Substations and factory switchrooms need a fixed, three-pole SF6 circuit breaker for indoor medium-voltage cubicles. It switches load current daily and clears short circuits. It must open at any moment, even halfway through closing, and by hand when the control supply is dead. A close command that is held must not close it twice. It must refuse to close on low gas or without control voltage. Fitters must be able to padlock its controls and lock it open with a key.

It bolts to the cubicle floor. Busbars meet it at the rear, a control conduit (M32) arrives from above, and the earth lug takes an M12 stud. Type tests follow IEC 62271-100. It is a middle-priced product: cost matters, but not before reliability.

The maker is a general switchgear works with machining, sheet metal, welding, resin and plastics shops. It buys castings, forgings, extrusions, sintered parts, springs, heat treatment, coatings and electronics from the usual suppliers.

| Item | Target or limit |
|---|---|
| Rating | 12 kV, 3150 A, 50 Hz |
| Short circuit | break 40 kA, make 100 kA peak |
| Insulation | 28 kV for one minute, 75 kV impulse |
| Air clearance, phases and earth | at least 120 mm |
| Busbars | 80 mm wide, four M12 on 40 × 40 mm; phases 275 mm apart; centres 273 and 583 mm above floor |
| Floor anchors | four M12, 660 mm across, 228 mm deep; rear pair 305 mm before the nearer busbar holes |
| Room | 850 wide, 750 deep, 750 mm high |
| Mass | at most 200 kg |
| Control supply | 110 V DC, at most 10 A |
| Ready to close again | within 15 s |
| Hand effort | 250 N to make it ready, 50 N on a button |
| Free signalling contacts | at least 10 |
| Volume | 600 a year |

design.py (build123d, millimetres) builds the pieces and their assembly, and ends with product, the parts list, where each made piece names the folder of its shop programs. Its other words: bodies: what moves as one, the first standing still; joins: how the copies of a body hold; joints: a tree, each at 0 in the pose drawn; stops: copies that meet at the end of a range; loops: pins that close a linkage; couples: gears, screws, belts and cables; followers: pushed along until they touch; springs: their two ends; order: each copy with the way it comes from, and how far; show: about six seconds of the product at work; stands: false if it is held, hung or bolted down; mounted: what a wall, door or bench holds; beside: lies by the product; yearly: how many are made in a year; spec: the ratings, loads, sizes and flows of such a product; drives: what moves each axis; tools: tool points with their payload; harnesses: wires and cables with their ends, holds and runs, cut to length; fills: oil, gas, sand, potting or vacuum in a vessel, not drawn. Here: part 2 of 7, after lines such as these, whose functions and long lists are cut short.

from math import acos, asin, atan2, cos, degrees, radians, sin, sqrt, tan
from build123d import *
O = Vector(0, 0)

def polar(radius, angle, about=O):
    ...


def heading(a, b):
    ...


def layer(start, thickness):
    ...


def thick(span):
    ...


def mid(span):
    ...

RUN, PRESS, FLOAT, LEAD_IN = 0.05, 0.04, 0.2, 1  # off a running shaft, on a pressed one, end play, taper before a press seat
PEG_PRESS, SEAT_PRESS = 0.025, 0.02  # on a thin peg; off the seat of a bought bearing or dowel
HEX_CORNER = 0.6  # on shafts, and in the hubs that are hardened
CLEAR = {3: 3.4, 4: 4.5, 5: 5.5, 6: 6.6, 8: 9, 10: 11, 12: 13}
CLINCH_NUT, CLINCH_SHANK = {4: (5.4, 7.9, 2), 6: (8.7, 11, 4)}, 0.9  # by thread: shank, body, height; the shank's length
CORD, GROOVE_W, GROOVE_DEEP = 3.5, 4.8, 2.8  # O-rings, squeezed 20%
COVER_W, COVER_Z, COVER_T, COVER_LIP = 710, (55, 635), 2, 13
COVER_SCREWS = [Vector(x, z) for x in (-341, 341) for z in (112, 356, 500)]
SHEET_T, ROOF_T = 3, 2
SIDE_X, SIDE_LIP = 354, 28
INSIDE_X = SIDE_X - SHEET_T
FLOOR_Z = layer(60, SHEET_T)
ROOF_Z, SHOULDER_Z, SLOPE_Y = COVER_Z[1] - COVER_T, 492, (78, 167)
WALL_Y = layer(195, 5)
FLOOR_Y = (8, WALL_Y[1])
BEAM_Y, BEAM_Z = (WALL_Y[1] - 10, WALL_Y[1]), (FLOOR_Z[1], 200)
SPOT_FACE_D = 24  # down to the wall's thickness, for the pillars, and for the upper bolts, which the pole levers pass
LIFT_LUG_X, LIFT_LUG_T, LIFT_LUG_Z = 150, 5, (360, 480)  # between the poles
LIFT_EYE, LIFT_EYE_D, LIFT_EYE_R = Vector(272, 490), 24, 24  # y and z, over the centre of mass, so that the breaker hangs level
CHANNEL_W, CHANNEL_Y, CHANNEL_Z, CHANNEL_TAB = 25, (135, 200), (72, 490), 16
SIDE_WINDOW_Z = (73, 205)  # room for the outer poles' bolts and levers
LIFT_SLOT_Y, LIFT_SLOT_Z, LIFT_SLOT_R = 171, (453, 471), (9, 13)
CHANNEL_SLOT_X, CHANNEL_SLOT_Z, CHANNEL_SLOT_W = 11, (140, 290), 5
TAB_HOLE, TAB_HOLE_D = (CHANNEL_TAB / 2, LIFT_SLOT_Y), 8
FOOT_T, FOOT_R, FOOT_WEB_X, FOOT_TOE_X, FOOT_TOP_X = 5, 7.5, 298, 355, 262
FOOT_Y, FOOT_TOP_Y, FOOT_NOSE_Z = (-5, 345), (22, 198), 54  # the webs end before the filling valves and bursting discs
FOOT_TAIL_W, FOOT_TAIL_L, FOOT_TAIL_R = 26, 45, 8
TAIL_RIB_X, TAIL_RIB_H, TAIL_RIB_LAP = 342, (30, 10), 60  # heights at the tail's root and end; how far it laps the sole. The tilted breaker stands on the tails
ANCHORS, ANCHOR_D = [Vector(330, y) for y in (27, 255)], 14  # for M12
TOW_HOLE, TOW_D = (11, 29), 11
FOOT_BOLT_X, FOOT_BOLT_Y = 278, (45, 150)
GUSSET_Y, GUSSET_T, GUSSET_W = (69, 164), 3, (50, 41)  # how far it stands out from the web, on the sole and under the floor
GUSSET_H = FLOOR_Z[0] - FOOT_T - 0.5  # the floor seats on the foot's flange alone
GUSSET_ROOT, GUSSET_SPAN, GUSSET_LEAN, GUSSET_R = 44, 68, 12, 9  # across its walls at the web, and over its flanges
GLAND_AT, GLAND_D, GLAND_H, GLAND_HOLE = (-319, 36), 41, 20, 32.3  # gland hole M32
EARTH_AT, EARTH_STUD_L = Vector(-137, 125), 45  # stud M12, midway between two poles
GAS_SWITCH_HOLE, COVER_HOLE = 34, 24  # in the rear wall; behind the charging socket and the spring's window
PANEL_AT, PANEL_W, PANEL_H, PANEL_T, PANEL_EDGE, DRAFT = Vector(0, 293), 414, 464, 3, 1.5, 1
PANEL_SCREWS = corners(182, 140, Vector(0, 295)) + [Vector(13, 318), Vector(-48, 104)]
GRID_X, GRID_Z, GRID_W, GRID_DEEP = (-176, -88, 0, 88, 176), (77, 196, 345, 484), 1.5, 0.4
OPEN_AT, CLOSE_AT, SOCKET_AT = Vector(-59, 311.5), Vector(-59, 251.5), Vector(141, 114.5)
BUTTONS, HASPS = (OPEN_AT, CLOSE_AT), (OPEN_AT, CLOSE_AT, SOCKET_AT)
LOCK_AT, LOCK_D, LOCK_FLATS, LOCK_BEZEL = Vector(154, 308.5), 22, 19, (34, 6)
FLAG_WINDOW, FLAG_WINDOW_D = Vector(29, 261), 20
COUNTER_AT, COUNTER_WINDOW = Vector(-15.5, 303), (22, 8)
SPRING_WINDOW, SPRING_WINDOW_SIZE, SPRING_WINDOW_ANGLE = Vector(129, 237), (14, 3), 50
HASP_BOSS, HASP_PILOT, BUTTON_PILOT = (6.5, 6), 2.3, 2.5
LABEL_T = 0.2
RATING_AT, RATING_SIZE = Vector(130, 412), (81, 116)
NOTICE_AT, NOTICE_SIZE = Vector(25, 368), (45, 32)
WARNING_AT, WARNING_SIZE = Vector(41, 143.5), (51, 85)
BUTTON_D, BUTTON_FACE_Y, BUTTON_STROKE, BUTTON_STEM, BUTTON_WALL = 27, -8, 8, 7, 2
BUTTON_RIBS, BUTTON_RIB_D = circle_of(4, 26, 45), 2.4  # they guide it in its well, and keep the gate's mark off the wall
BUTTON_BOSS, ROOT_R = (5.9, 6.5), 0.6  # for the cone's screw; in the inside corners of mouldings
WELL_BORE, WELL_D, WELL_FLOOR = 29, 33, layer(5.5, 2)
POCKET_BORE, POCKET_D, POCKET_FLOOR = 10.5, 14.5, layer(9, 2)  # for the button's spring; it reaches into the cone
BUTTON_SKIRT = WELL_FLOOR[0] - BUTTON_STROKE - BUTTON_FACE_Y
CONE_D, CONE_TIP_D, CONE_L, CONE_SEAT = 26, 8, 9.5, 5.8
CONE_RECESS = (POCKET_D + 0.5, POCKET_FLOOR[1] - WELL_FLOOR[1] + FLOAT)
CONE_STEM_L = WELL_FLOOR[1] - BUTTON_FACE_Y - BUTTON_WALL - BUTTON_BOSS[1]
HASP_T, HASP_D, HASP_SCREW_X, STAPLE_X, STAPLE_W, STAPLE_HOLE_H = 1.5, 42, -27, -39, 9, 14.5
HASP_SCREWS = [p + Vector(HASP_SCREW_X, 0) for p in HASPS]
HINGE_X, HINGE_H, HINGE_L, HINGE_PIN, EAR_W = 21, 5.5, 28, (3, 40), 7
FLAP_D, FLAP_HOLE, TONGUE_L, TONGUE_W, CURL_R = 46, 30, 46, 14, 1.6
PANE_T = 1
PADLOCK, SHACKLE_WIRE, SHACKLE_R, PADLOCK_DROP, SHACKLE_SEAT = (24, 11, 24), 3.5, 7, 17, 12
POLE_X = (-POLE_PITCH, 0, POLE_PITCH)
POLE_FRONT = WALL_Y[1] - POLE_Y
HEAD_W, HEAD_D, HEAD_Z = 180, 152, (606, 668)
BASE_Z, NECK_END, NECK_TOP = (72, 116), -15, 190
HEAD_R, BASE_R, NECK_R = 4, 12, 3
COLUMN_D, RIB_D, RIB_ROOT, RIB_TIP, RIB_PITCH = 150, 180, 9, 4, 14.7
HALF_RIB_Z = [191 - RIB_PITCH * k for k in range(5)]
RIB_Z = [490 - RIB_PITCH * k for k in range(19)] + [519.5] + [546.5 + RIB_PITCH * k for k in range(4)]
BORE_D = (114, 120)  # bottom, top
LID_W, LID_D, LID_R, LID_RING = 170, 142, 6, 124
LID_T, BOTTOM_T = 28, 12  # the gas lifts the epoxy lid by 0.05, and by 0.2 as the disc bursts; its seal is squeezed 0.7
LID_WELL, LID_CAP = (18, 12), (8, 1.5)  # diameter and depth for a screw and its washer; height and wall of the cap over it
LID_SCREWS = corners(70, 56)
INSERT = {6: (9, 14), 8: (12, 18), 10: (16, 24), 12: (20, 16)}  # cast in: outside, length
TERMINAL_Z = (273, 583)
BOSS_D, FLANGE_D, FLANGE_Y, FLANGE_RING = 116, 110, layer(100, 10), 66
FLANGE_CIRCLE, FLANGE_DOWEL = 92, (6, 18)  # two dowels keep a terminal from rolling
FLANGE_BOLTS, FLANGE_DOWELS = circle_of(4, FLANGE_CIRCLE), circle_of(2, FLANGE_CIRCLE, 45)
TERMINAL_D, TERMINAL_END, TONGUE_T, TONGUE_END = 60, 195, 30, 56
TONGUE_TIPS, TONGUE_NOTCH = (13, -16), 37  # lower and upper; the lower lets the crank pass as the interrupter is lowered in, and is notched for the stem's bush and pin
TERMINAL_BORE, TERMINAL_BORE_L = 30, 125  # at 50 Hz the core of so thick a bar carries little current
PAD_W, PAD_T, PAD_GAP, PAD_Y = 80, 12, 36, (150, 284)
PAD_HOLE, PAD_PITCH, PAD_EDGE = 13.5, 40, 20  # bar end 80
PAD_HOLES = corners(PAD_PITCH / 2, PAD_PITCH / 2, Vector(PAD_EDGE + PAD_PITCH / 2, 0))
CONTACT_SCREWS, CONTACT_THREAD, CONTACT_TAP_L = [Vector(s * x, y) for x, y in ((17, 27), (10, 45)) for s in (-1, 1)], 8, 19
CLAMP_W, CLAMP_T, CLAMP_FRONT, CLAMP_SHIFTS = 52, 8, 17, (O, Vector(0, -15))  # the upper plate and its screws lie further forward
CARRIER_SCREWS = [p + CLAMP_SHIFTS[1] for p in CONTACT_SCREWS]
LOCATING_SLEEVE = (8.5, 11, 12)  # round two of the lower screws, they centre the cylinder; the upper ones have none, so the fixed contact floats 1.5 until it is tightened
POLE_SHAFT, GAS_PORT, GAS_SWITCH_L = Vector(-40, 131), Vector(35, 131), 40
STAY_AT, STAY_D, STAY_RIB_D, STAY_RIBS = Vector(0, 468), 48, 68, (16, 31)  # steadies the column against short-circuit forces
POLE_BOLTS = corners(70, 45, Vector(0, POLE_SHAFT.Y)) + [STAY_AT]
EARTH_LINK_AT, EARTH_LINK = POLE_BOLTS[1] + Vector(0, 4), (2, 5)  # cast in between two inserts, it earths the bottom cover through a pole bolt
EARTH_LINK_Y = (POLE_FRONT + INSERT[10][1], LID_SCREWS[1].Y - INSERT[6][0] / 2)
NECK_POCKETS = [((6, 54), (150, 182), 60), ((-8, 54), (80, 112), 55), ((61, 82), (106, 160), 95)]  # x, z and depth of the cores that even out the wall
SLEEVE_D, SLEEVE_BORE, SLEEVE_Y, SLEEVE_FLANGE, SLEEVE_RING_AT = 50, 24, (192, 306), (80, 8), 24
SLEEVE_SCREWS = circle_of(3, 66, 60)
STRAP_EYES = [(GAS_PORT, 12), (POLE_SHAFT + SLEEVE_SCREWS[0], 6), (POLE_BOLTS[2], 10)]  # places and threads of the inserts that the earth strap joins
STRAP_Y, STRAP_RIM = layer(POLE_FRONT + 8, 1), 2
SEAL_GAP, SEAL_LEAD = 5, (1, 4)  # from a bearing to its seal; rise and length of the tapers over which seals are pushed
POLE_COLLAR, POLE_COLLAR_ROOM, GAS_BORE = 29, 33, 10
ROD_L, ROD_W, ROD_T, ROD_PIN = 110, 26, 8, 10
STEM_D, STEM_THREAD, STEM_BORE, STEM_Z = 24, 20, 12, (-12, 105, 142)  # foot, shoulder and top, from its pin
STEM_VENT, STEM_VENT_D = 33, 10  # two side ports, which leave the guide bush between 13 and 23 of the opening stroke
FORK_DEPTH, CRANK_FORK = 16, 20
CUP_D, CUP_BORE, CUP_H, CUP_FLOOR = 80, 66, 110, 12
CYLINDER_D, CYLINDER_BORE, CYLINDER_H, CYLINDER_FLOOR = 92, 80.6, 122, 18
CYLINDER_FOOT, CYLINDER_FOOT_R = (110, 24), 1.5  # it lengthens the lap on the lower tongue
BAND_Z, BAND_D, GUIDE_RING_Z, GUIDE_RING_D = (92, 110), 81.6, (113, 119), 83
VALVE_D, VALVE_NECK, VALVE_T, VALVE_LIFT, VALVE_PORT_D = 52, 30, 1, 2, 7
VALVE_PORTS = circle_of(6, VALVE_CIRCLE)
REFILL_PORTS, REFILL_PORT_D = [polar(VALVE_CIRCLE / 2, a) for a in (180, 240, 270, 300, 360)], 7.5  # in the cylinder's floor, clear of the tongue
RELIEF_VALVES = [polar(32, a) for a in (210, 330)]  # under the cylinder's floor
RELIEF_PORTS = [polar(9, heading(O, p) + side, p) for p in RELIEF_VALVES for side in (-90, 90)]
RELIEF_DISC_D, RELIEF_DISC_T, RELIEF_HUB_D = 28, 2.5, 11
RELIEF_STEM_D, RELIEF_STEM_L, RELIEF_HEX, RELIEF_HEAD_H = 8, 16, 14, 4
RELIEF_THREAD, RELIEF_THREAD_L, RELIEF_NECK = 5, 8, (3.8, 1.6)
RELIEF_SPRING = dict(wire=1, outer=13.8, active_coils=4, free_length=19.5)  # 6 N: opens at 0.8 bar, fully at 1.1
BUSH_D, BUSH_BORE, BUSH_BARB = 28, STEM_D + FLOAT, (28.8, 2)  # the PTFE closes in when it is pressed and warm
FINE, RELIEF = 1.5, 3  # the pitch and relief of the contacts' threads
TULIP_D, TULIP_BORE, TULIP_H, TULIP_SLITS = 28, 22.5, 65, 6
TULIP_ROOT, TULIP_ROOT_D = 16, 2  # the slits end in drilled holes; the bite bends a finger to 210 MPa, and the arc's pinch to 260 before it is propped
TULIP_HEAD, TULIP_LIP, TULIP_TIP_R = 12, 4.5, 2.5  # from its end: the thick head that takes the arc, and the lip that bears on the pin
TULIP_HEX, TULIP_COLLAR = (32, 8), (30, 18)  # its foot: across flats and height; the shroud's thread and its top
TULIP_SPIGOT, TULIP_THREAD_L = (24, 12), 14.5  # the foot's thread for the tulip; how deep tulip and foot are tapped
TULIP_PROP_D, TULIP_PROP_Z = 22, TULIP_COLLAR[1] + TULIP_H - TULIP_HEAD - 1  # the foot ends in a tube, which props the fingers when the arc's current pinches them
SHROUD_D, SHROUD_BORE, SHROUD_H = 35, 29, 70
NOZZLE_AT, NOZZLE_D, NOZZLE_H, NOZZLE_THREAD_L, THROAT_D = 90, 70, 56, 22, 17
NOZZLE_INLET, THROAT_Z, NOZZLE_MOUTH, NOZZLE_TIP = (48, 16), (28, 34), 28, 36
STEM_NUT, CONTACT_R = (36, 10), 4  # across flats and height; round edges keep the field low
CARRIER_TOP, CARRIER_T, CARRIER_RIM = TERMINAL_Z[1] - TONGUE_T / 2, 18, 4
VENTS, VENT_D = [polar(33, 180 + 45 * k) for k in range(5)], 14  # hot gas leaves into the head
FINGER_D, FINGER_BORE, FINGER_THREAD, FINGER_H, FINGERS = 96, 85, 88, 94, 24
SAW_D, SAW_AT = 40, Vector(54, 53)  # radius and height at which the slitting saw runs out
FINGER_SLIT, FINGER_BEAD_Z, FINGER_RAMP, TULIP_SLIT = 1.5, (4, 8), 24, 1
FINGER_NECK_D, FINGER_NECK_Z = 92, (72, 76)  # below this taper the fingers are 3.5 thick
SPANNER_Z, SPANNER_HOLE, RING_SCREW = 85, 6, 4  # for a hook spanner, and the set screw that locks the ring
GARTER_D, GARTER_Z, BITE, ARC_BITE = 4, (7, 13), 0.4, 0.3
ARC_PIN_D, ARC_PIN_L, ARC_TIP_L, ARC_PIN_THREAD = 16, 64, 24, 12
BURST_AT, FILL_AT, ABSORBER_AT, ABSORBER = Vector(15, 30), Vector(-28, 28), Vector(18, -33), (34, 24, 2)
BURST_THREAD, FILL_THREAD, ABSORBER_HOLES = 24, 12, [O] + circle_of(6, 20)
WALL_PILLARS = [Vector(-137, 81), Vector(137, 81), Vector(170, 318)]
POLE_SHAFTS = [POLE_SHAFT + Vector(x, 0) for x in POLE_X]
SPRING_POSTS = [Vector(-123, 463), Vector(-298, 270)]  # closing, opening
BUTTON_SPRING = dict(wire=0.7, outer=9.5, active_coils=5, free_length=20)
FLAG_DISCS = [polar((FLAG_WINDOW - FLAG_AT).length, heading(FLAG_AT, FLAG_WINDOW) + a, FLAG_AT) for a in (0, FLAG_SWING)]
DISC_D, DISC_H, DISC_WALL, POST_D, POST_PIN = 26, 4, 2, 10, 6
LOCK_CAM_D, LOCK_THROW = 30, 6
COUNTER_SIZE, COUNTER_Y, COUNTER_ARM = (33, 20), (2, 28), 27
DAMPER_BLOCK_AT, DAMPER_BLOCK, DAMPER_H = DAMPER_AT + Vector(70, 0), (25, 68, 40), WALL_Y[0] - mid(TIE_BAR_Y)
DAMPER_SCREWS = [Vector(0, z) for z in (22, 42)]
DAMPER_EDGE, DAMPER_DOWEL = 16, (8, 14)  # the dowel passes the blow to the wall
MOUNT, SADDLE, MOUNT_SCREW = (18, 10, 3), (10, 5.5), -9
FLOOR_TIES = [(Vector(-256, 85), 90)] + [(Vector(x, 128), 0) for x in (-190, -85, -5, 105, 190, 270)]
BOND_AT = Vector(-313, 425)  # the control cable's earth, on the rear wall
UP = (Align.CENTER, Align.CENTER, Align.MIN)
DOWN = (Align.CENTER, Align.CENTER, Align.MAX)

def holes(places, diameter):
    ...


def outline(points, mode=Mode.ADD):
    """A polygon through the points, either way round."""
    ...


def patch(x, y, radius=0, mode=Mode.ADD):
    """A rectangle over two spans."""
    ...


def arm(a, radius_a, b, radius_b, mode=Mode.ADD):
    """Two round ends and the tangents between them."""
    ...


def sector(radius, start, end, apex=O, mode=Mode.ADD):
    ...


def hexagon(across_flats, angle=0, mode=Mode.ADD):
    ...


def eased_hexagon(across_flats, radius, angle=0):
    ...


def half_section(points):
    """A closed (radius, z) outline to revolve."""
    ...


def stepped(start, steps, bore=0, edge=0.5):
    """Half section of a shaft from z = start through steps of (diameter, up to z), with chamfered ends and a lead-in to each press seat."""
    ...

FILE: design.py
def folded(plane, points, thickness, radius):
    """Section of a sheet bent along a middle line through the points, with that inside radius."""
    points, sides = [Vector(*p) for p in points], []
    for off in (-thickness / 2, thickness / 2):
        first = last = polar(off, heading(points[0], points[1]) + 90, points[0])
        edges = []
        for a, b, c in zip(points, points[1:], points[2:]):
            way = heading(a, b)
            turn = (heading(b, c) - way + 180) % 360 - 180
            hand, middle = (1 if turn > 0 else -1), radius + thickness / 2
            centre = polar(hand * middle, way + 90, polar(-middle * tan(radians(abs(turn) / 2)), way, b))
            arc = [polar(middle - hand * off, way - hand * 90 + turn * k / 2, centre) for k in range(3)]
            if (arc[0] - last).length > 1e-6:
                edges.append(Edge.make_line(last, arc[0]))
            edges.append(Edge.make_three_point_arc(*arc))
            last = arc[2]
        end = polar(off, heading(points[-2], points[-1]) + 90, points[-1])
        sides.append((first, end, edges + [Edge.make_line(last, end)]))
    (first_a, end_a, side_a), (first_b, end_b, side_b) = sides
    with BuildSketch(plane) as section:
        add(Face(Wire([*side_a, Edge.make_line(end_a, end_b), *side_b[::-1], Edge.make_line(first_b, first_a)])))
    return section.sketch


def drill(plane, places, diameter, depth=None, point=False):
    """Holes into a plane against its normal: through both ways, or to a depth, flat or with the drill's point."""
    with Locations(*[plane.location * Pos(Vector(*p)) for p in places]):
        if depth is None:
            Cylinder(diameter / 2, 2000, mode=Mode.SUBTRACT)
        else:
            Cylinder(diameter / 2, depth, align=DOWN, mode=Mode.SUBTRACT)
            if point:
                with Locations((0, 0, -depth)):
                    Cone(0, diameter / 2, 0.3 * diameter, align=DOWN, mode=Mode.SUBTRACT)


def block(x, y, z, mode=Mode.ADD):
    with Locations((mid(x), mid(y), mid(z))):
        Box(abs(thick(x)), abs(thick(y)), abs(thick(z)), mode=mode)


def both(half):
    return -half, half


def top(z):
    return Plane.XY.offset(z)


def underside(z):
    return Plane((0, 0, z), x_dir=(1, 0, 0), z_dir=(0, 0, -1))


def mill_hexagon(across_flats, z):
    with BuildSketch(top(z[0])) as waste:
        Circle(across_flats)
        add(eased_hexagon(across_flats - RUN, HEX_CORNER), mode=Mode.SUBTRACT)
    extrude(waste.sketch, thick(z), mode=Mode.SUBTRACT)


def mill_flats(across, z, reach=40):
    for side in (-1, 1):
        block(both(reach), (side * across / 2, side * reach), z, Mode.SUBTRACT)


def turned(section):
    with BuildPart() as piece:
        revolve(section, Axis.Z)
    return piece.part


def rim(piece, diameter, z):
    """The round edge of that size at that height."""
    return [e for e in piece.edges().filter_by(GeomType.CIRCLE) if abs(2 * e.radius - diameter) + abs(e.arc_center.Z - z) < 0.001]


def ring(bore, outside, length):
    return turned(stepped(0, [(outside, length)], bore, 0))


def mount_holes(ties):
    holes([polar(MOUNT_SCREW, angle, place) for place, angle in ties], 3)


def ease(sketch, inside, outside=0):
    """Rounds the sharp corners of a sketch's outline."""
    for radius, hollow in ((inside, True), (outside, False)):
        face = sketch.face()
        edges, sharp = face.outer_wire().order_edges(), []
        for a, b in zip(edges, edges[1:] + edges[:1]):
            corner, bend = a @ 1, (b % 0) - (a % 1)
            if bend.length > 0.35 and face.is_inside(corner + bend.normalized() * 0.05) != hollow:
                sharp.append(sketch.vertices().sort_by_distance(corner)[0])
        if radius and sharp:
            fillet(sharp, radius)


def link(length, width, thickness, first_hole, second_hole):
    with BuildPart() as piece:
        with BuildSketch():
            arm(O, width / 2, Vector(length, 0), width / 2)
            holes([O], first_hole)
            holes([(length, 0)], second_hole)
        extrude(amount=thickness)
    return piece.part


def sheet(size, thickness, radius=1.5):
    with BuildPart() as piece:
        with BuildSketch():
            RectangleRounded(*size, radius)
        extrude(amount=thickness)
    return piece.part


def other_hand(part):
    with BuildPart() as piece:
        add(part)
        mirror(about=Plane.YZ, mode=Mode.REPLACE)
    return piece.part


# ---------------------------------------------------------------- cabinet
def make_side_plate_right():
    """x = 0 is the outer face."""
    t = SHEET_T
    with BuildPart() as piece:
        extrude(folded(top(FLOOR_Z[0]), [(-SIDE_LIP, COVER_T + t / 2), (-t / 2, COVER_T + t / 2), (-t / 2, WALL_Y[0])], t, t), ROOF_Z - FLOOR_Z[0])
        with BuildSketch(Plane.YZ):
            outline([(SLOPE_Y[0], ROOF_Z), (SLOPE_Y[1], SHOULDER_Z), (WALL_Y[1], SHOULDER_Z), (WALL_Y[1], ROOF_Z)])
            patch((0, FLOOR_Y[0]), (ROOF_Z - t, ROOF_Z))  # clears the cover's bend
            patch((CHANNEL_Y[0] + 2 * t, WALL_Y[1]), SIDE_WINDOW_Z, t)
            patch(BEAM_Y, (FLOOR_Z[0], BEAM_Z[1]))
        extrude(amount=-SIDE_LIP, mode=Mode.SUBTRACT)
        drill(Plane.XZ, [p - Vector(SIDE_X, 0) for p in COVER_SCREWS if p.X > 0], CLINCH_NUT[6][0])
    return piece.part


def make_side_plate_left():
    return other_hand(make_side_plate_right())


def make_floor():
    with BuildPart() as piece:
        with BuildSketch():
            patch(both(INSIDE_X), FLOOR_Y)
            holes([(x, y) for x in both(FOOT_BOLT_X) for y in FOOT_BOLT_Y], CLEAR[10])
            mount_holes(FLOOR_TIES)
        extrude(amount=SHEET_T)
    return piece.part


def make_roof():
    """z = 0 is its top."""
    drop, half = ROOF_Z - SHOULDER_Z, ROOF_T / 2
    shift = half * tan(atan2(drop, thick(SLOPE_Y)) / 2)
    line = [(FLOOR_Y[0], -half), (SLOPE_Y[0] - shift, -half), (SLOPE_Y[1] - shift, -drop - half), (WALL_Y[1], -drop - half)]
    with BuildPart() as piece:
        extrude(folded(Plane.YZ, line, ROOF_T, ROOF_T), INSIDE_X, both=True)
        drill(Plane.XY, [GLAND_AT], GLAND_HOLE)
    return piece.part


def at_poles(*places):
    return [p + Vector(x, 0) for x in POLE_X for p in places]


SPOT_FACES = at_poles(*POLE_BOLTS[2:4]) + WALL_PILLARS[:2]


def make_pole_beam():
    """z = 0 is the face on which the poles sit."""
    with BuildPart() as piece:
        with BuildSketch():
            patch(both(SIDE_X), BEAM_Z)
            patch(both(SIDE_X + CHANNEL_W - SHEET_T), (CHANNEL_Z[0], BEAM_Z[1]))
            holes(POLE_SHAFTS, SLEEVE_FLANGE[0] + 1)
            holes(at_poles(GAS_PORT), GAS_SWITCH_HOLE)
            holes(at_poles(*POLE_BOLTS[:4]), CLEAR[10])
            holes(WALL_PILLARS[:2], CLEAR[8])
            holes([EARTH_AT], CLEAR[12])
        extrude(amount=thick(BEAM_Y))
        drill(top(thick(BEAM_Y)), SPOT_FACES, SPOT_FACE_D, WALL_Y[0] - BEAM_Y[0])
    return piece.part


def make_rear_wall():
    with BuildPart() as piece:
        with BuildSketch():
            patch(both(SIDE_X + CHANNEL_W - SHEET_T), (BEAM_Z[1], CHANNEL_Z[1]))
            holes(at_poles(STAY_AT), CLEAR[10])
            holes(WALL_PILLARS[2:] + SPRING_POSTS + [DAMPER_BLOCK_AT + p for p in DAMPER_SCREWS], CLEAR[8])
            holes([DAMPER_BLOCK_AT], DAMPER_DOWEL[0])
            holes([BOND_AT], 6)
        extrude(amount=thick(WALL_Y))
    return piece.part


def make_lifting_lug():
    """x and y are the product's y and z."""
    roots = [Vector(WALL_Y[1], z) for z in LIFT_LUG_Z]
    tangents = [polar(LIFT_EYE_R, heading(LIFT_EYE, p) + side * degrees(acos(LIFT_EYE_R / (p - LIFT_EYE).length)), LIFT_EYE) for p, side in zip(roots, (1, -1))]
    with BuildPart() as piece:
        with BuildSketch():
            with BuildLine():
                Polyline(tangents[1], roots[1], roots[0], tangents[0])
                ThreePointArc(tangents[0], polar(LIFT_EYE_R, 0, LIFT_EYE), tangents[1])
            make_face()
            holes([LIFT_EYE], LIFT_EYE_D)
        extrude(amount=LIFT_LUG_T / 2, both=True)
    return piece.part


def make_side_channel_right():
    """Stiffens the side; its upper slot takes a lashing hook. x = 0 lies on the side plate."""
    t = SHEET_T
    front, web, sole, lid = CHANNEL_Y[0] + t / 2, CHANNEL_W - t / 2, CHANNEL_Z[0] + t / 2, CHANNEL_Z[1] - t / 2
    with BuildPart() as piece:
        extrude(folded(top(CHANNEL_Z[0]), [(0, front), (web, front), (web, CHANNEL_Y[1])], t, t), thick(CHANNEL_Z))
        for end in (layer(CHANNEL_Z[0], 3 * t), layer(CHANNEL_Z[1], -3 * t)):
            block((0, CHANNEL_W - 2 * t), layer(CHANNEL_Y[0], t), end, Mode.SUBTRACT)
        extrude(folded(Plane.YZ, [(BEAM_Y[0] - 1, sole), (front, sole), (front, lid), (WALL_Y[0] - 1, lid)], t, t), CHANNEL_TAB)
        with BuildSketch(Plane.YZ.offset(CHANNEL_W)):
            arm(Vector(LIFT_SLOT_Y, LIFT_SLOT_Z[0]), LIFT_SLOT_R[0], Vector(LIFT_SLOT_Y, LIFT_SLOT_Z[1]), LIFT_SLOT_R[1])
        extrude(amount=-t, mode=Mode.SUBTRACT)
        with BuildSketch(Plane.XZ.offset(-CHANNEL_Y[0])):
            with Locations((CHANNEL_SLOT_X, mid(CHANNEL_SLOT_Z))):
                SlotOverall(thick(CHANNEL_SLOT_Z), CHANNEL_SLOT_W, rotation=90)
        extrude(amount=-t, mode=Mode.SUBTRACT)
        drill(top(CHANNEL_Z[1]), [TAB_HOLE], TAB_HOLE_D, t)
    return piece.part


def make_side_channel_left():
    return other_hand(make_side_channel_right())


def make_foot_right():
    """A Z section with a narrow tail. x = 0 is the web's inner face."""
    t = FOOT_T
    toe, heel, seat = FOOT_TOE_X - FOOT_WEB_X, FOOT_TOP_X - FOOT_WEB_X, FLOOR_Z[0]
    with BuildPart() as piece:
        extrude(folded(Plane.XZ.offset(-FOOT_Y[1]), [(toe, t / 2), (t / 2, t / 2), (t / 2, seat - t / 2), (heel, seat - t / 2)], t, FOOT_R), thick(FOOT_Y))
        for span in ((FOOT_Y[0], FOOT_TOP_Y[0]), (FOOT_TOP_Y[1], FOOT_Y[1])):
            block((heel, t), span, (seat - t - FOOT_R - 1, seat), Mode.SUBTRACT)
        block((0, t), (FOOT_Y[0], FOOT_TOP_Y[0] - t), (t + FOOT_R, FOOT_NOSE_Z))
        block(layer(toe, -FOOT_TAIL_W), layer(FOOT_Y[1], FOOT_TAIL_L), (0, t))
        fillet(piece.edges().filter_by(Axis.Z).sort_by_distance((toe - FOOT_TAIL_W, FOOT_Y[1], t / 2))[0], FOOT_TAIL_R)
        drill(top(t), [p - Vector(FOOT_WEB_X, 0) for p in ANCHORS], ANCHOR_D, t)
        drill(top(seat), [(FOOT_BOLT_X - FOOT_WEB_X, y) for y in FOOT_BOLT_Y], CLEAR[10], t)
        drill(Plane.YZ, [TOW_HOLE], TOW_D)
    return piece.part


def make_foot_left():
    return other_hand(make_foot_right())


def gusset_rib(span, width):
    """A hat section with round bends, over that span of heights; its crown slopes toward the web."""
    half, root, sections = GUSSET_T / 2, GUSSET_ROOT / 2, []
    for y in span:
        crown = GUSSET_W[0] + thick(GUSSET_W) * y / GUSSET_H - half
        side = [(root - (crown - half) * tan(radians(GUSSET_LEAN)), crown), (root, half), (width / 2, half)]
        sections.append(folded(Plane.XZ.offset(-y), [(-x, z) for x, z in side[::-1]] + side, GUSSET_T, GUSSET_R))
    with BuildPart() as piece:
        loft(sections, ruled=True)
    return piece.part


def make_gusset():
    """A pressed, hollow rib that stands on the foot's sole, y = 0, with its flanges on the web, z = 0. The notch clears the foot's bend and drains the plating bath."""
    notch = FOOT_R + 0.5
    with BuildPart() as piece:
        add(gusset_rib((0, GUSSET_H), GUSSET_SPAN))
        with BuildSketch(Plane.YZ):
            outline([(0, -1), (notch, -1), (notch, GUSSET_T + 1), (0, notch)])
        extrude(amount=GUSSET_SPAN, both=True, mode=Mode.SUBTRACT)
    return piece.part


def make_tail_rib():
    """Stands on a foot's tail and sole. x and y are the product's y and z."""
    root, (high, low) = FOOT_Y[1], TAIL_RIB_H
    start, end = root - TAIL_RIB_LAP, root + FOOT_TAIL_L - FOOT_T
    with BuildPart() as piece:
        with BuildSketch():
            outline([(start, FOOT_T), (end, FOOT_T), (end, FOOT_T + low), (root, FOOT_T + high), (start, FOOT_T + high)])
        extrude(amount=FOOT_T / 2, both=True)
    return piece.part


def make_tail_stay():
    """Ties the tail's rib to the foot's web, x = 0, and stands on the sole, y = 0. The notch clears the foot's bend."""
    notch, width, height = FOOT_R + 0.5, TAIL_RIB_X - FOOT_WEB_X - 1.5 * FOOT_T, TAIL_RIB_H[0]
    with BuildPart() as piece:
        with BuildSketch():
            outline([(notch, 0), (width, 0), (width, height), (0, height), (0, notch)])
        extrude(amount=FOOT_T / 2, both=True)
    return piece.part


def make_front_cover():
    """z = 0 is its face, and its lips point to -z."""
    t = COVER_T
    low, high = COVER_Z[0] + t / 2, COVER_Z[1] - t / 2
    with BuildPart() as piece:
        extrude(folded(Plane.YZ, [(low, -COVER_LIP), (low, -t / 2), (high, -t / 2), (high, -COVER_LIP)], t, t), COVER_W / 2, both=True)
        drill(Plane.XY, COVER_SCREWS, CLEAR[6])
        drill(Plane.XY, PANEL_SCREWS, CLINCH_NUT[4][0])
        drill(Plane.XY, BUTTONS, WELL_D + 4)
        drill(Plane.XY, HASP_SCREWS, HASP_BOSS[0] + 2.5)
        drill(Plane.XY, [SOCKET_AT, SPRING_WINDOW], COVER_HOLE)
        drill(Plane.XY, [LOCK_AT], LOCK_CAM_D + 2 * LOCK_THROW + 2)
        with BuildSketch():
            with Locations(COUNTER_AT):
                RectangleRounded(COUNTER_SIZE[0] + 5, COUNTER_SIZE[1] + 5, 2)
            arm(FLAG_DISCS[1], DISC_D / 2 + 5, FLAG_DISCS[0] * 2 - FLAG_DISCS[1], DISC_D / 2 + 9)
        extrude(amount=-t, mode=Mode.SUBTRACT)
    return piece.part


# ---------------------------------------------------------------- control panel
def cone_to(places, diameter, start, end, mode=Mode.ADD):
    """A boss or core with that diameter at start, which narrows by the draft toward end."""
    radii = diameter / 2, diameter / 2 - abs(end - start) * tan(radians(DRAFT))
    with Locations(*[(p.X, p.Y, min(start, end)) for p in places]):
        Cone(*(radii if end > start else radii[::-1]), abs(end - start), align=UP, mode=mode)


def make_control_panel():
    """A moulded plate that lies flat on the cover, z = 0; its wells and bosses reach through it."""
    def own(places):
        return [p - PANEL_AT for p in places]

    collar, rows = PANEL_T + HASP_T, [z - PANEL_AT.Y for z in GRID_Z]
    with BuildPart() as piece:
        with BuildSketch():
            RectangleRounded(PANEL_W, PANEL_H, PANEL_EDGE + 0.5)
        extrude(amount=PANEL_T, taper=DRAFT)
        fillet(piece.edges().group_by(Axis.Z)[-1], PANEL_EDGE)
        with BuildSketch(top(PANEL_T)):
            for x in GRID_X:
                patch(layer(x - GRID_W / 2, GRID_W), (rows[0], rows[-1]))
            for z in rows:
                patch(both(GRID_X[-1] + GRID_W / 2), layer(z - GRID_W / 2, GRID_W))
        extrude(amount=-GRID_DEEP, mode=Mode.SUBTRACT)
        cone_to(own(HASP_SCREWS), HASP_BOSS[0], 0, -HASP_BOSS[1])
        cone_to(own(HASPS), WELL_D, PANEL_T, collar)
        cone_to(own(BUTTONS), WELL_D + 0.5, 0, -WELL_FLOOR[1])
        cone_to(own(BUTTONS), POCKET_D, -WELL_FLOOR[1], -POCKET_FLOOR[1])
        fillet([e for e in piece.edges().filter_by_position(Axis.Z, -RUN, RUN) if e.is_closed], ROOT_R)
        cone_to(own(HASPS), WELL_BORE, collar, -WELL_FLOOR[0], Mode.SUBTRACT)
        cone_to(own(BUTTONS), POCKET_BORE, -WELL_FLOOR[0], -POCKET_FLOOR[0], Mode.SUBTRACT)
        drill(Plane.XY, own(BUTTONS), BUTTON_STEM + 0.3)
        drill(Plane.XY, own(PANEL_SCREWS), CLEAR[4])
        drill(Plane.XY, own(HASP_SCREWS), HASP_PILOT)
        with BuildSketch(top(PANEL_T)):
            with Locations(*own([LOCK_AT])):
                Circle(LOCK_D / 2 + 0.15)
                Rectangle(LOCK_FLATS + 0.3, 2 * LOCK_D, mode=Mode.INTERSECT)
            with Locations(*own([FLAG_WINDOW])):
                Circle(FLAG_WINDOW_D / 2)
            with Locations(*own([COUNTER_AT])):
                RectangleRounded(*COUNTER_WINDOW, 0.5)
            with Locations(*own([SPRING_WINDOW])):
                SlotOverall(*SPRING_WINDOW_SIZE, rotation=SPRING_WINDOW_ANGLE)
        extrude(amount=-PANEL_T, mode=Mode.SUBTRACT)
    return piece.part


def make_push_button():
    """z = 0 is its face."""
    boss = BUTTON_WALL + BUTTON_BOSS[1]
    with BuildPart() as piece:
        Cone(BUTTON_D / 2 - 0.1, BUTTON_D / 2 + 0.1, BUTTON_SKIRT, align=UP)
        fillet(piece.edges().group_by(Axis.Z)[0], 1.5)
        cone_to([O], BUTTON_D - 2 * BUTTON_WALL, BUTTON_SKIRT, BUTTON_WALL, Mode.SUBTRACT)
        cone_to([O], BUTTON_BOSS[0], BUTTON_WALL, boss)
        cone_to([O], BUTTON_PILOT, boss, 0.7 * BUTTON_WALL, Mode.SUBTRACT)
        fillet(piece.edges().filter_by(GeomType.CIRCLE).filter_by_position(Axis.Z, 0.65 * BUTTON_WALL, BUTTON_WALL + RUN), ROOT_R)
        cone_to(BUTTON_RIBS, BUTTON_RIB_D, BUTTON_SKIRT, BUTTON_WALL)
    return piece.part


def make_button_cone():
    """Wedges the paddle of a half-moon shaft aside; its stem guides the button."""
    with BuildPart() as piece:
        revolve(half_section([(0, 0), (CONE_D / 2, 0), (CONE_D / 2, CONE_L - (CONE_D - CONE_TIP_D) / 2), (CONE_TIP_D / 2, CONE_L), (0, CONE_L)]), Axis.Z)
        revolve(stepped(0, [CONE_RECESS], BUTTON_STEM, 0), Axis.Z, mode=Mode.SUBTRACT)
        Cylinder(BUTTON_STEM / 2, CONE_STEM_L, align=DOWN)
        with Locations(top(CONE_L)):
            CounterBoreHole(1.5, 3, CONE_L - CONE_SEAT)
    return piece.part


def coil_spring(spring, length):
    return ring(spring["outer"] - 2 * spring["wire"], spring["outer"], length)


def make_button_spring():
    return coil_spring(BUTTON_SPRING, POCKET_FLOOR[0] - BUTTON_FACE_Y - BUTTON_WALL)


def make_hasp_base():
    """Sits round a collar of the panel, with two hinge ears and the padlock's staple."""
    t = HASP_T
    ear, heel = HINGE_L / 2 + FLOAT + t / 2, STAPLE_X + 3 * t
    with BuildPart() as piece:
        with BuildSketch():
            Circle(HASP_D / 2)
            patch((heel, 0), both(STAPLE_W / 2))
        extrude(amount=t)
        extrude(folded(Plane.YZ.offset(HINGE_X), [(-ear, HINGE_H), (-ear, t / 2), (ear, t / 2), (ear, HINGE_H)], t, t), EAR_W / 2, both=True)
        extrude(folded(Plane.XZ, [(heel, t / 2), (STAPLE_X, t / 2), (STAPLE_X, STAPLE_HOLE_H)], t, t), STAPLE_W / 2, both=True)
        with Locations(*[(HINGE_X, y, HINGE_H) for y in both(ear)]):
            Cylinder(EAR_W / 2, t, 180, rotation=(90, 0, 0), align=(Align.CENTER, Align.MIN, Align.CENTER))
        with Locations((STAPLE_X, 0, STAPLE_HOLE_H)):
            Cylinder(STAPLE_W / 2, t, rotation=(0, 90, 0))
        drill(Plane.XY, [O], WELL_D + 0.3)
        drill(Plane.XY, [(HASP_SCREW_X, 0)], 3.2)
        drill(Plane.XZ, [(HINGE_X, HINGE_H)], HINGE_PIN[0])
        drill(Plane.YZ, [(0, STAPLE_HOLE_H)], SHACKLE_WIRE + 1.5)
    return piece.part


def flap(window):
    """z = 0 is level with its hinge pin."""
    with BuildPart() as piece:
        with BuildSketch(top(CURL_R)):
            Circle(FLAP_D / 2)
            patch((HINGE_X - EAR_W / 2 - 2 * FLOAT, FLAP_D), both(FLAP_D), mode=Mode.SUBTRACT)
            patch((0, HINGE_X), both(HINGE_L / 2))
            patch((-TONGUE_L, 0), both(TONGUE_W / 2), 2)
            patch((STAPLE_X - 2.8, STAPLE_X + 1.2), both(STAPLE_W / 2 + 0.4), mode=Mode.SUBTRACT)
            if window:
                holes([O], window)
        extrude(amount=HASP_T)
        with BuildSketch(Plane((HINGE_X, 0, 0), x_dir=(1, 0, 0), z_dir=(0, -1, 0))):
            sector(CURL_R + HASP_T, -195, 90)
            holes([O], 2 * CURL_R)
        extrude(amount=HINGE_L / 2, both=True)
    return piece.part


def make_button_flap():
    return flap(FLAP_HOLE)


def make_socket_flap():
    return flap(None)


def make_round_pane():
    return ring(0, FLAP_HOLE + 4, PANE_T)


def make_counter_pane():
    return sheet((COUNTER_WINDOW[0] + 8, COUNTER_WINDOW[1] + 8), PANE_T)


def make_rating_plate():
    return sheet(RATING_SIZE, LABEL_T)


def make_notice_label():
    return sheet(NOTICE_SIZE, LABEL_T)


def make_warning_label():
    return sheet(WARNING_SIZE, LABEL_T)


# ---------------------------------------------------------------- pole
CASE_FRONT, CASE_ROOM_Z = Plane.XZ.offset(-POLE_FRONT), (BASE_Z[0] + BOTTOM_T, HEAD_Z[1] - LID_T)
CASE_ENDS = underside(CASE_ROOM_Z[0]), top(CASE_ROOM_Z[1])
CASE_BOSSES = [Plane((0, FLANGE_Y[0], z), x_dir=(0, 0, 1), z_dir=(0, 1, 0)) for z in TERMINAL_Z]
CASE_INSERTS = [*[(seat, FLANGE_BOLTS, 8) for seat in CASE_BOSSES], *[(seat, LID_SCREWS, size) for seat, size in zip(CASE_ENDS, (6, 8))],
                (CASE_FRONT, [POLE_SHAFT + p for p in SLEEVE_SCREWS], 6), (CASE_FRONT, POLE_BOLTS, 10), (CASE_FRONT, [GAS_PORT], 12)]


def rib(root_d, tip_d, at):
    arm(Vector(root_d / 2 - 2, at), RIB_ROOT / 2, Vector((tip_d - RIB_TIP) / 2, at), RIB_TIP / 2)


def seal_lead(bore):
    """The taper at the mouth of a bore into which a seal is pushed."""
    rise, length = SEAL_LEAD
    Cone(bore / 2, bore / 2 + rise, length, align=DOWN, mode=Mode.SUBTRACT)

def make_pole_case(rib=rib):
    """Ribbed epoxy case with its crank room, about the pole's axis. rib draws a rib's section."""
    front, (floor, ceiling), strap = CASE_FRONT, CASE_ROOM_Z, make_earth_strap()
    with BuildPart() as piece:
        for ribs, angle in ((RIB_Z, 360), (HALF_RIB_Z, 180)):
            with BuildSketch(Plane.XZ):
                patch((0, COLUMN_D / 2), (BASE_Z[1], max(ribs) + RIB_PITCH + 1))
                for z in ribs:
                    rib(COLUMN_D, RIB_D, z)
            revolve(axis=Axis.Z, revolution_arc=angle)
        with BuildSketch(top(HEAD_Z[0])):
            RectangleRounded(HEAD_W, HEAD_D, HEAD_R)
        extrude(amount=thick(HEAD_Z))
        with BuildSketch(top(BASE_Z[0])) as base:
            patch(both(HEAD_W / 2), (POLE_FRONT, HEAD_D / 2))
            fillet(base.vertices().group_by(Axis.Y)[-1], BASE_R)
        extrude(amount=thick(BASE_Z))
        with BuildSketch(front) as neck:
            patch(both(HEAD_W / 2), (BASE_Z[1], NECK_TOP))
            fillet(neck.vertices().group_by(Axis.Y)[-1], NECK_R)
        extrude(amount=POLE_FRONT - NECK_END)
        with BuildSketch(top(STAY_AT.Y)):
            patch((0, STAY_D / 2), (POLE_FRONT, 0))
            for y in STAY_RIBS:
                rib(STAY_D, STAY_RIB_D, POLE_FRONT + y)
        revolve(axis=Axis((0, 0, STAY_AT.Y), (0, 1, 0)))
        for x, z, depth in NECK_POCKETS:
            with BuildSketch(front):
                patch(x, z, LID_R)
            extrude(amount=-depth, taper=DRAFT, mode=Mode.SUBTRACT)
        for seat in CASE_BOSSES:
            with Locations(seat):
                Cylinder(BOSS_D / 2, FLANGE_Y[0], align=DOWN)
            drill(seat, [O], TERMINAL_D + 0.4, FLANGE_Y[0])
            drill(seat, FLANGE_DOWELS, FLANGE_DOWEL[0], FLANGE_DOWEL[1] - thick(FLANGE_Y) + 1, point=True)
        revolve(half_section([(0, floor), (BORE_D[0] / 2, floor), (BORE_D[1] / 2, ceiling), (0, ceiling)]), Axis.Z, mode=Mode.SUBTRACT)
        for seat in CASE_ENDS:
            with BuildSketch(seat):
                RectangleRounded(LID_W + 1, LID_D + 1, LID_R)
            extrude(amount=LID_T, mode=Mode.SUBTRACT)
        drill(front, [POLE_SHAFT], SLEEVE_D, SLEEVE_Y[1] - WALL_Y[1] + 1)
        with Locations(front), Locations(POLE_SHAFT):
            seal_lead(SLEEVE_D)
        drill(front, [POLE_SHAFT], POLE_COLLAR_ROOM, -POLE_FRONT)
        for seat, places, size in CASE_INSERTS:
            drill(seat, places, *INSERT[size])
        with Locations(Plane.XZ.offset(-EARTH_LINK_Y[1])), Locations(EARTH_LINK_AT):
            add(make_earth_link(), mode=Mode.SUBTRACT)
        add(Plane.XZ.offset(-STRAP_Y[1]) * strap, mode=Mode.SUBTRACT)
        drill(front, [GAS_PORT], GAS_BORE, -POLE_FRONT)
    return piece.part


def groove_radii(ring_bore):
    return layer(ring_bore / 2 + CORD - GROOVE_W, GROOVE_W)


def seal_groove(ring_bore):
    """Half section of a face groove that opens to z = 0 from above."""
    inner, outer = groove_radii(ring_bore)
    return half_section([(inner, 0), (outer, 0), (outer, GROOVE_DEEP), (inner, GROOVE_DEEP)])


def make_earth_link():
    with BuildPart() as piece:
        Box(*EARTH_LINK, thick(EARTH_LINK_Y), align=UP)
    return piece.part


def make_earth_strap():
    """Cast in round three inserts, it earths the pressure switch and the seal sleeve through a pole bolt."""
    with BuildPart() as piece:
        with BuildSketch():
            for (a, _), (b, _) in zip(STRAP_EYES, STRAP_EYES[1:]):
                arm(a, STRAP_RIM, b, STRAP_RIM)
            for place, size in STRAP_EYES:
                with Locations(place):
                    Circle(INSERT[size][0] / 2 + STRAP_RIM)
                holes([place], INSERT[size][0])
        extrude(amount=thick(STRAP_Y))
    return piece.part


def lid(thickness):
    """z = 0 is its sealing face."""
    with BuildPart() as piece:
        with BuildSketch():
            RectangleRounded(LID_W, LID_D, LID_R)
        extrude(amount=thickness)
        revolve(seal_groove(LID_RING), Axis.Z, mode=Mode.SUBTRACT)
    return piece.part


def make_head_lid():
    with BuildPart() as piece:
        add(lid(LID_T))
        with Locations(top(LID_T)), Locations(*LID_SCREWS):
            CounterBoreHole(CLEAR[8] / 2, LID_WELL[0] / 2, LID_WELL[1])
    return piece.part


def make_bottom_cover():
    """The lid's outline, with the ports; it is fitted turned over about x."""
    def over(p):
        return [(p.X, -p.Y)]

    with BuildPart() as piece:
        add(lid(BOTTOM_T))
        with Locations(top(BOTTOM_T)), Locations(*LID_SCREWS):
            CounterSinkHole(CLEAR[6] / 2, 1.12 * 6, counter_sink_angle=90)
        drill(Plane.XY, over(BURST_AT), BURST_THREAD)
        drill(Plane.XY, over(FILL_AT), FILL_THREAD)
        drill(underside(0), [ABSORBER_AT], 5, 9, point=True)
    return piece.part


def make_absorber_holder():
    outside, height, wall = ABSORBER
    with BuildPart() as piece:
        Cylinder(outside / 2, height, align=UP)
        drill(underside(0), [O], outside - 2 * wall, height - wall)
        drill(Plane.XY, ABSORBER_HOLES, CLEAR[5])
    return piece.part


def tongued_bar(tip):
    """Along z from the pole's axis: a tongue for the contact, then two flats for the pads."""
    with BuildPart() as piece:
        revolve(stepped(tip, [(TERMINAL_D, TERMINAL_END)], edge=2), Axis.Z)
        mill_flats(TONGUE_T, (tip, TONGUE_END))
        for side in (-1, 1):
            block((side * PAD_GAP / 2, side * TERMINAL_D), both(TERMINAL_D), PAD_Y, Mode.SUBTRACT)
        drill(top(TERMINAL_END), [O], TERMINAL_BORE, TERMINAL_BORE_L)
    return piece.part


def make_terminal_stem():
    with BuildPart() as piece:
        add(tongued_bar(TONGUE_TIPS[0]))
        drill(Plane.XZ, [O], TONGUE_NOTCH)
        drill(Plane.XZ, CONTACT_SCREWS[:2], LOCATING_SLEEVE[1])
        drill(Plane.XZ, CONTACT_SCREWS[2:], CLEAR[CONTACT_THREAD])
    return piece.part


def make_upper_terminal_stem():
    with BuildPart() as piece:
        add(tongued_bar(TONGUE_TIPS[1]))
        drill(Plane.XZ, CARRIER_SCREWS, LOCATING_SLEEVE[1])
    return piece.part


def make_pressure_plate():
    """About the pole's axis, as it lies under the lower tongue."""
    with BuildPart() as piece:
        with BuildSketch() as blank:
            Circle(CYLINDER_FOOT[0] / 2)
            patch(both(CLAMP_W / 2), (CLAMP_FRONT, TONGUE_END), mode=Mode.INTERSECT)
            fillet(blank.vertices(), CONTACT_R)
            holes(CONTACT_SCREWS, CLEAR[CONTACT_THREAD])
        extrude(amount=CLAMP_T)
    return piece.part


def make_terminal_flange():
    with BuildPart() as piece:
        revolve(stepped(0, [(FLANGE_D, thick(FLANGE_Y))], TERMINAL_D + 0.1, 0), Axis.Z)
        fillet(piece.edges().filter_by(GeomType.CIRCLE).group_by(SortBy.RADIUS)[-1], 1.5)
        revolve(seal_groove(FLANGE_RING), Axis.Z, mode=Mode.SUBTRACT)
        drill(Plane.XY, FLANGE_BOLTS, CLEAR[8])
        drill(underside(0), FLANGE_DOWELS, FLANGE_DOWEL[0] - SEAT_PRESS)
    return piece.part


def make_terminal_pad():
    """Bar end 80. x = 0 is the free end."""
    with BuildPart() as piece:
        with BuildSketch():
            patch((0, thick(PAD_Y)), both(PAD_W / 2), 4)
            holes(PAD_HOLES, PAD_HOLE)
        extrude(amount=PAD_T / 2, both=True)
    return piece.part


def make_puffer_cylinder():
    with BuildPart() as piece:
        revolve(stepped(0, [CYLINDER_FOOT, (CYLINDER_D, CYLINDER_H)], BUSH_D, 0), Axis.Z)
        fillet(rim(piece, CYLINDER_D, CYLINDER_H), CONTACT_R)
        fillet(rim(piece, CYLINDER_FOOT[0], 0) + rim(piece, *CYLINDER_FOOT), CYLINDER_FOOT_R)
        revolve(stepped(CYLINDER_FLOOR, [(CYLINDER_BORE, BAND_Z[0]), (BAND_D, BAND_Z[1]), (CYLINDER_BORE, GUIDE_RING_Z[0]),
                                         (GUIDE_RING_D, GUIDE_RING_Z[1]), (CYLINDER_BORE, CYLINDER_H)], edge=0), Axis.Z, mode=Mode.SUBTRACT)
        drill(Plane.XY, REFILL_PORTS, REFILL_PORT_D)
        drill(Plane.XY, RELIEF_PORTS, VALVE_PORT_D)
        drill(Plane.XY, CONTACT_SCREWS[:2], CONTACT_THREAD)
        drill(underside(0), [(p.X, -p.Y) for p in CONTACT_SCREWS[2:]], CONTACT_THREAD, CONTACT_TAP_L, point=True)
        drill(underside(0), [(p.X, -p.Y) for p in CONTACT_SCREWS[:2]], LOCATING_SLEEVE[1] - SEAT_PRESS, LOCATING_SLEEVE[2] / 3)
        drill(underside(0), [(p.X, -p.Y) for p in RELIEF_VALVES], RELIEF_THREAD, RELIEF_THREAD_L + 4, point=True)
    return piece.part


def make_relief_disc():
    """Covers two ports, and vents the cylinder while a heavy arc holds the blast valve shut. z = 0 is its seat."""
    with BuildPart() as piece:
        revolve(stepped(0, [(RELIEF_DISC_D, RELIEF_DISC_T), (RELIEF_HUB_D, RELIEF_STEM_L - VALVE_LIFT)], RELIEF_STEM_D, 0.3), Axis.Z)
    return piece.part


def make_relief_stem():
    """Guides the disc; its head seats the spring and stops the lift. z = 0 is its shoulder."""
    neck_d, neck_l = RELIEF_NECK
    with BuildPart() as piece:
        revolve(stepped(-RELIEF_THREAD_L, [(RELIEF_THREAD, -neck_l), (neck_d, 0), (RELIEF_STEM_D - 2 * RUN, RELIEF_STEM_L + RELIEF_HEAD_H)]), Axis.Z)
        with BuildSketch(top(RELIEF_STEM_L)):
            hexagon(RELIEF_HEX)
        extrude(amount=RELIEF_HEAD_H)
    return piece.part


def make_relief_spring():
    return coil_spring(RELIEF_SPRING, RELIEF_STEM_L - RELIEF_DISC_T)


def make_guide_bush():
    """Guides the stem; its flange is the lift stop of the refill valve, and its barb catches under the cylinder."""
    stop = CYLINDER_FLOOR + VALVE_T + VALVE_LIFT
    return turned(stepped(-BUSH_BARB[1], [(BUSH_BARB[0], 0), (BUSH_D + 2 * PRESS, CYLINDER_FLOOR), (VALVE_NECK, stop), (VALVE_NECK + 6, stop + 3)], BUSH_BORE, 0.8))


def make_valve_plate():
    return ring(VALVE_NECK + 0.3, VALVE_D, VALVE_T)


def make_moving_contact():
    with BuildPart() as piece:
        revolve(stepped(0, [(CUP_D, CUP_H)], STEM_THREAD + 0.1, 0), Axis.Z)
        fillet(piece.edges().group_by(Axis.Z)[-1].sort_by(SortBy.RADIUS)[-1], CONTACT_R)
        chamfer(piece.edges().group_by(Axis.Z)[0].sort_by(SortBy.RADIUS)[-1], 1.5)
        drill(top(CUP_H), [O], CUP_BORE, CUP_H - CUP_FLOOR)
        drill(top(CUP_H), [O], NOZZLE_D, CUP_H - NOZZLE_AT)
        drill(Plane.XY, VALVE_PORTS, VALVE_PORT_D)
    return piece.part


def make_contact_stem():
    """Hollow, to vent the arc; the bore is blind, and the hot gas leaves sideways, clear of the tie rod. z = 0 is its pin."""
    foot, shoulder, end = STEM_Z
    with BuildPart() as piece:
        revolve(stepped(foot, [(STEM_D - 2 * RUN, shoulder), (STEM_THREAD, end)], edge=1), Axis.Z)
        drill(top(end), [O], STEM_BORE, end - STEM_VENT, point=True)
        drill(Plane.YZ, [(0, STEM_VENT)], STEM_VENT_D)
        block(both(STEM_D), both(ROD_T / 2 + FLOAT), (foot, FORK_DEPTH), Mode.SUBTRACT)
        drill(Plane.XZ, [O], ROD_PIN)
    return piece.part


def make_stem_nut():
    """Clamps the cup, and is locked by the tulip's foot; its neck guides the blast valve and its hexagon is the lift stop."""
    neck = VALVE_T + VALVE_LIFT
    with BuildPart() as piece:
        Cylinder(VALVE_NECK / 2, neck, align=UP)
        with BuildSketch(top(neck)):
            hexagon(STEM_NUT[0])
        extrude(amount=STEM_NUT[1])
        drill(Plane.XY, [O], STEM_THREAD)
    return piece.part


def slits(count, width, z, reach):
    with PolarLocations(0, count // 2, angular_range=180):
        block(both(reach), both(width / 2), z, Mode.SUBTRACT)


def make_tulip_foot():
    """Screws onto the stem; the tulip screws over its tube, down onto the collar."""
    seat = TULIP_COLLAR[1]
    with BuildPart() as piece:
        with BuildSketch():
            hexagon(TULIP_HEX[0])
        extrude(amount=TULIP_HEX[1])
        revolve(stepped(TULIP_HEX[1], [(TULIP_COLLAR[0] - 2, TULIP_HEX[1] + RELIEF), TULIP_COLLAR, (TULIP_PROP_D, seat + RELIEF), (TULIP_SPIGOT[0], seat + TULIP_SPIGOT[1]),
                                       (TULIP_PROP_D, TULIP_PROP_Z)], edge=0), Axis.Z)
        drill(Plane.XY, [O], STEM_THREAD - FINE)
        drill(underside(0), [O], STEM_THREAD, TULIP_THREAD_L)
    return piece.part


def tulip_section():
    bore, outside, lip, head = TULIP_BORE / 2, TULIP_D / 2, ARC_PIN_D / 2 - ARC_BITE, TULIP_H - TULIP_HEAD
    with BuildSketch(Plane.XZ) as section:
        outline([(bore, 0), (outside, 0), (outside, TULIP_H), (lip, TULIP_H), (lip, TULIP_H - TULIP_LIP), ((STEM_THREAD - FINE) / 2, head), (bore, head)])
        fillet(section.vertices().group_by(Axis.Y)[-1], TULIP_TIP_R)
    return section.sketch


def make_arcing_tulip():
    """One sintered piece, slit into six long spring fingers whose thick heads take the arc."""
    with BuildPart() as piece:
        revolve(tulip_section(), Axis.Z)
        drill(underside(0), [O], TULIP_SPIGOT[0], TULIP_THREAD_L)
        with PolarLocations(0, TULIP_SLITS // 2, angular_range=180):
            drill(Plane.YZ, [(0, TULIP_ROOT)], TULIP_ROOT_D)
        slits(TULIP_SLITS, TULIP_SLIT, (TULIP_ROOT, TULIP_H), TULIP_D)
    return piece.part


def make_tulip_shroud():
    """Keeps the blast from leaking away through the tulip's slits."""
    with BuildPart() as piece:
        revolve(stepped(0, [(SHROUD_D, SHROUD_H)], SHROUD_BORE, 1), Axis.Z)
        drill(underside(0), [O], TULIP_COLLAR[0], TULIP_COLLAR[1] - TULIP_HEX[1])
    return piece.part


def make_nozzle():
    outside, throat, inlet = NOZZLE_D / 2, THROAT_D / 2, NOZZLE_INLET[0] / 2
    return turned(half_section([(inlet, 0), (outside, 0), (outside, NOZZLE_THREAD_L), (NOZZLE_TIP / 2, NOZZLE_H), (NOZZLE_MOUTH / 2, NOZZLE_H),
                                (throat, THROAT_Z[1]), (throat, THROAT_Z[0]), (inlet, NOZZLE_INLET[1])]))


def make_contact_carrier():
    """z = 0 lies on the upper terminal."""
    with BuildPart() as piece:
        revolve(stepped(-CARRIER_T, [(FINGER_THREAD, -CARRIER_RIM - RELIEF), (FINGER_THREAD - 2, -CARRIER_RIM), (FINGER_D, 0)], ARC_PIN_THREAD, 1), Axis.Z)
        drill(Plane.XY, CARRIER_SCREWS, CONTACT_THREAD)
        drill(Plane.XY, VENTS, VENT_D)
    return piece.part


def make_finger_ring():
    """The fixed main contact: a slit tube whose beads press on the cup."""
    bore, bead, neck, outside = FINGER_BORE / 2, CUP_D / 2 - BITE, FINGER_NECK_D / 2, FINGER_D / 2
    with BuildPart() as piece:
        revolve(half_section([(bead + 2, 0), (neck, 0), (neck, FINGER_NECK_Z[0]), (outside, FINGER_NECK_Z[1]), (outside, FINGER_H), (bore, FINGER_H),
                              (bore, FINGER_RAMP), (bead, FINGER_BEAD_Z[1]), (bead, FINGER_BEAD_Z[0])]), Axis.Z)
        drill(top(FINGER_H), [O], FINGER_THREAD, CARRIER_T)
        fillet(piece.edges().group_by(Axis.Z)[0].filter_by(GeomType.CIRCLE).sort_by(SortBy.RADIUS)[-1], CONTACT_R)
        with Locations(*[(0, 0, z) for z in GARTER_Z]):
            Torus(neck, GARTER_D / 2, mode=Mode.SUBTRACT)
        drill(Plane.XZ, [(0, SPANNER_Z)], SPANNER_HOLE)
        drill(Plane.YZ.offset(outside), [(0, SPANNER_Z)], RING_SCREW, outside)
        with BuildSketch(Plane.XZ):
            arm(Vector(SAW_AT.X, 0), SAW_D / 2, SAW_AT, SAW_D / 2)
        kerf = extrude(amount=FINGER_SLIT / 2, both=True, mode=Mode.PRIVATE)
        with PolarLocations(0, FINGERS):
            add(kerf, mode=Mode.SUBTRACT)
    return piece.part
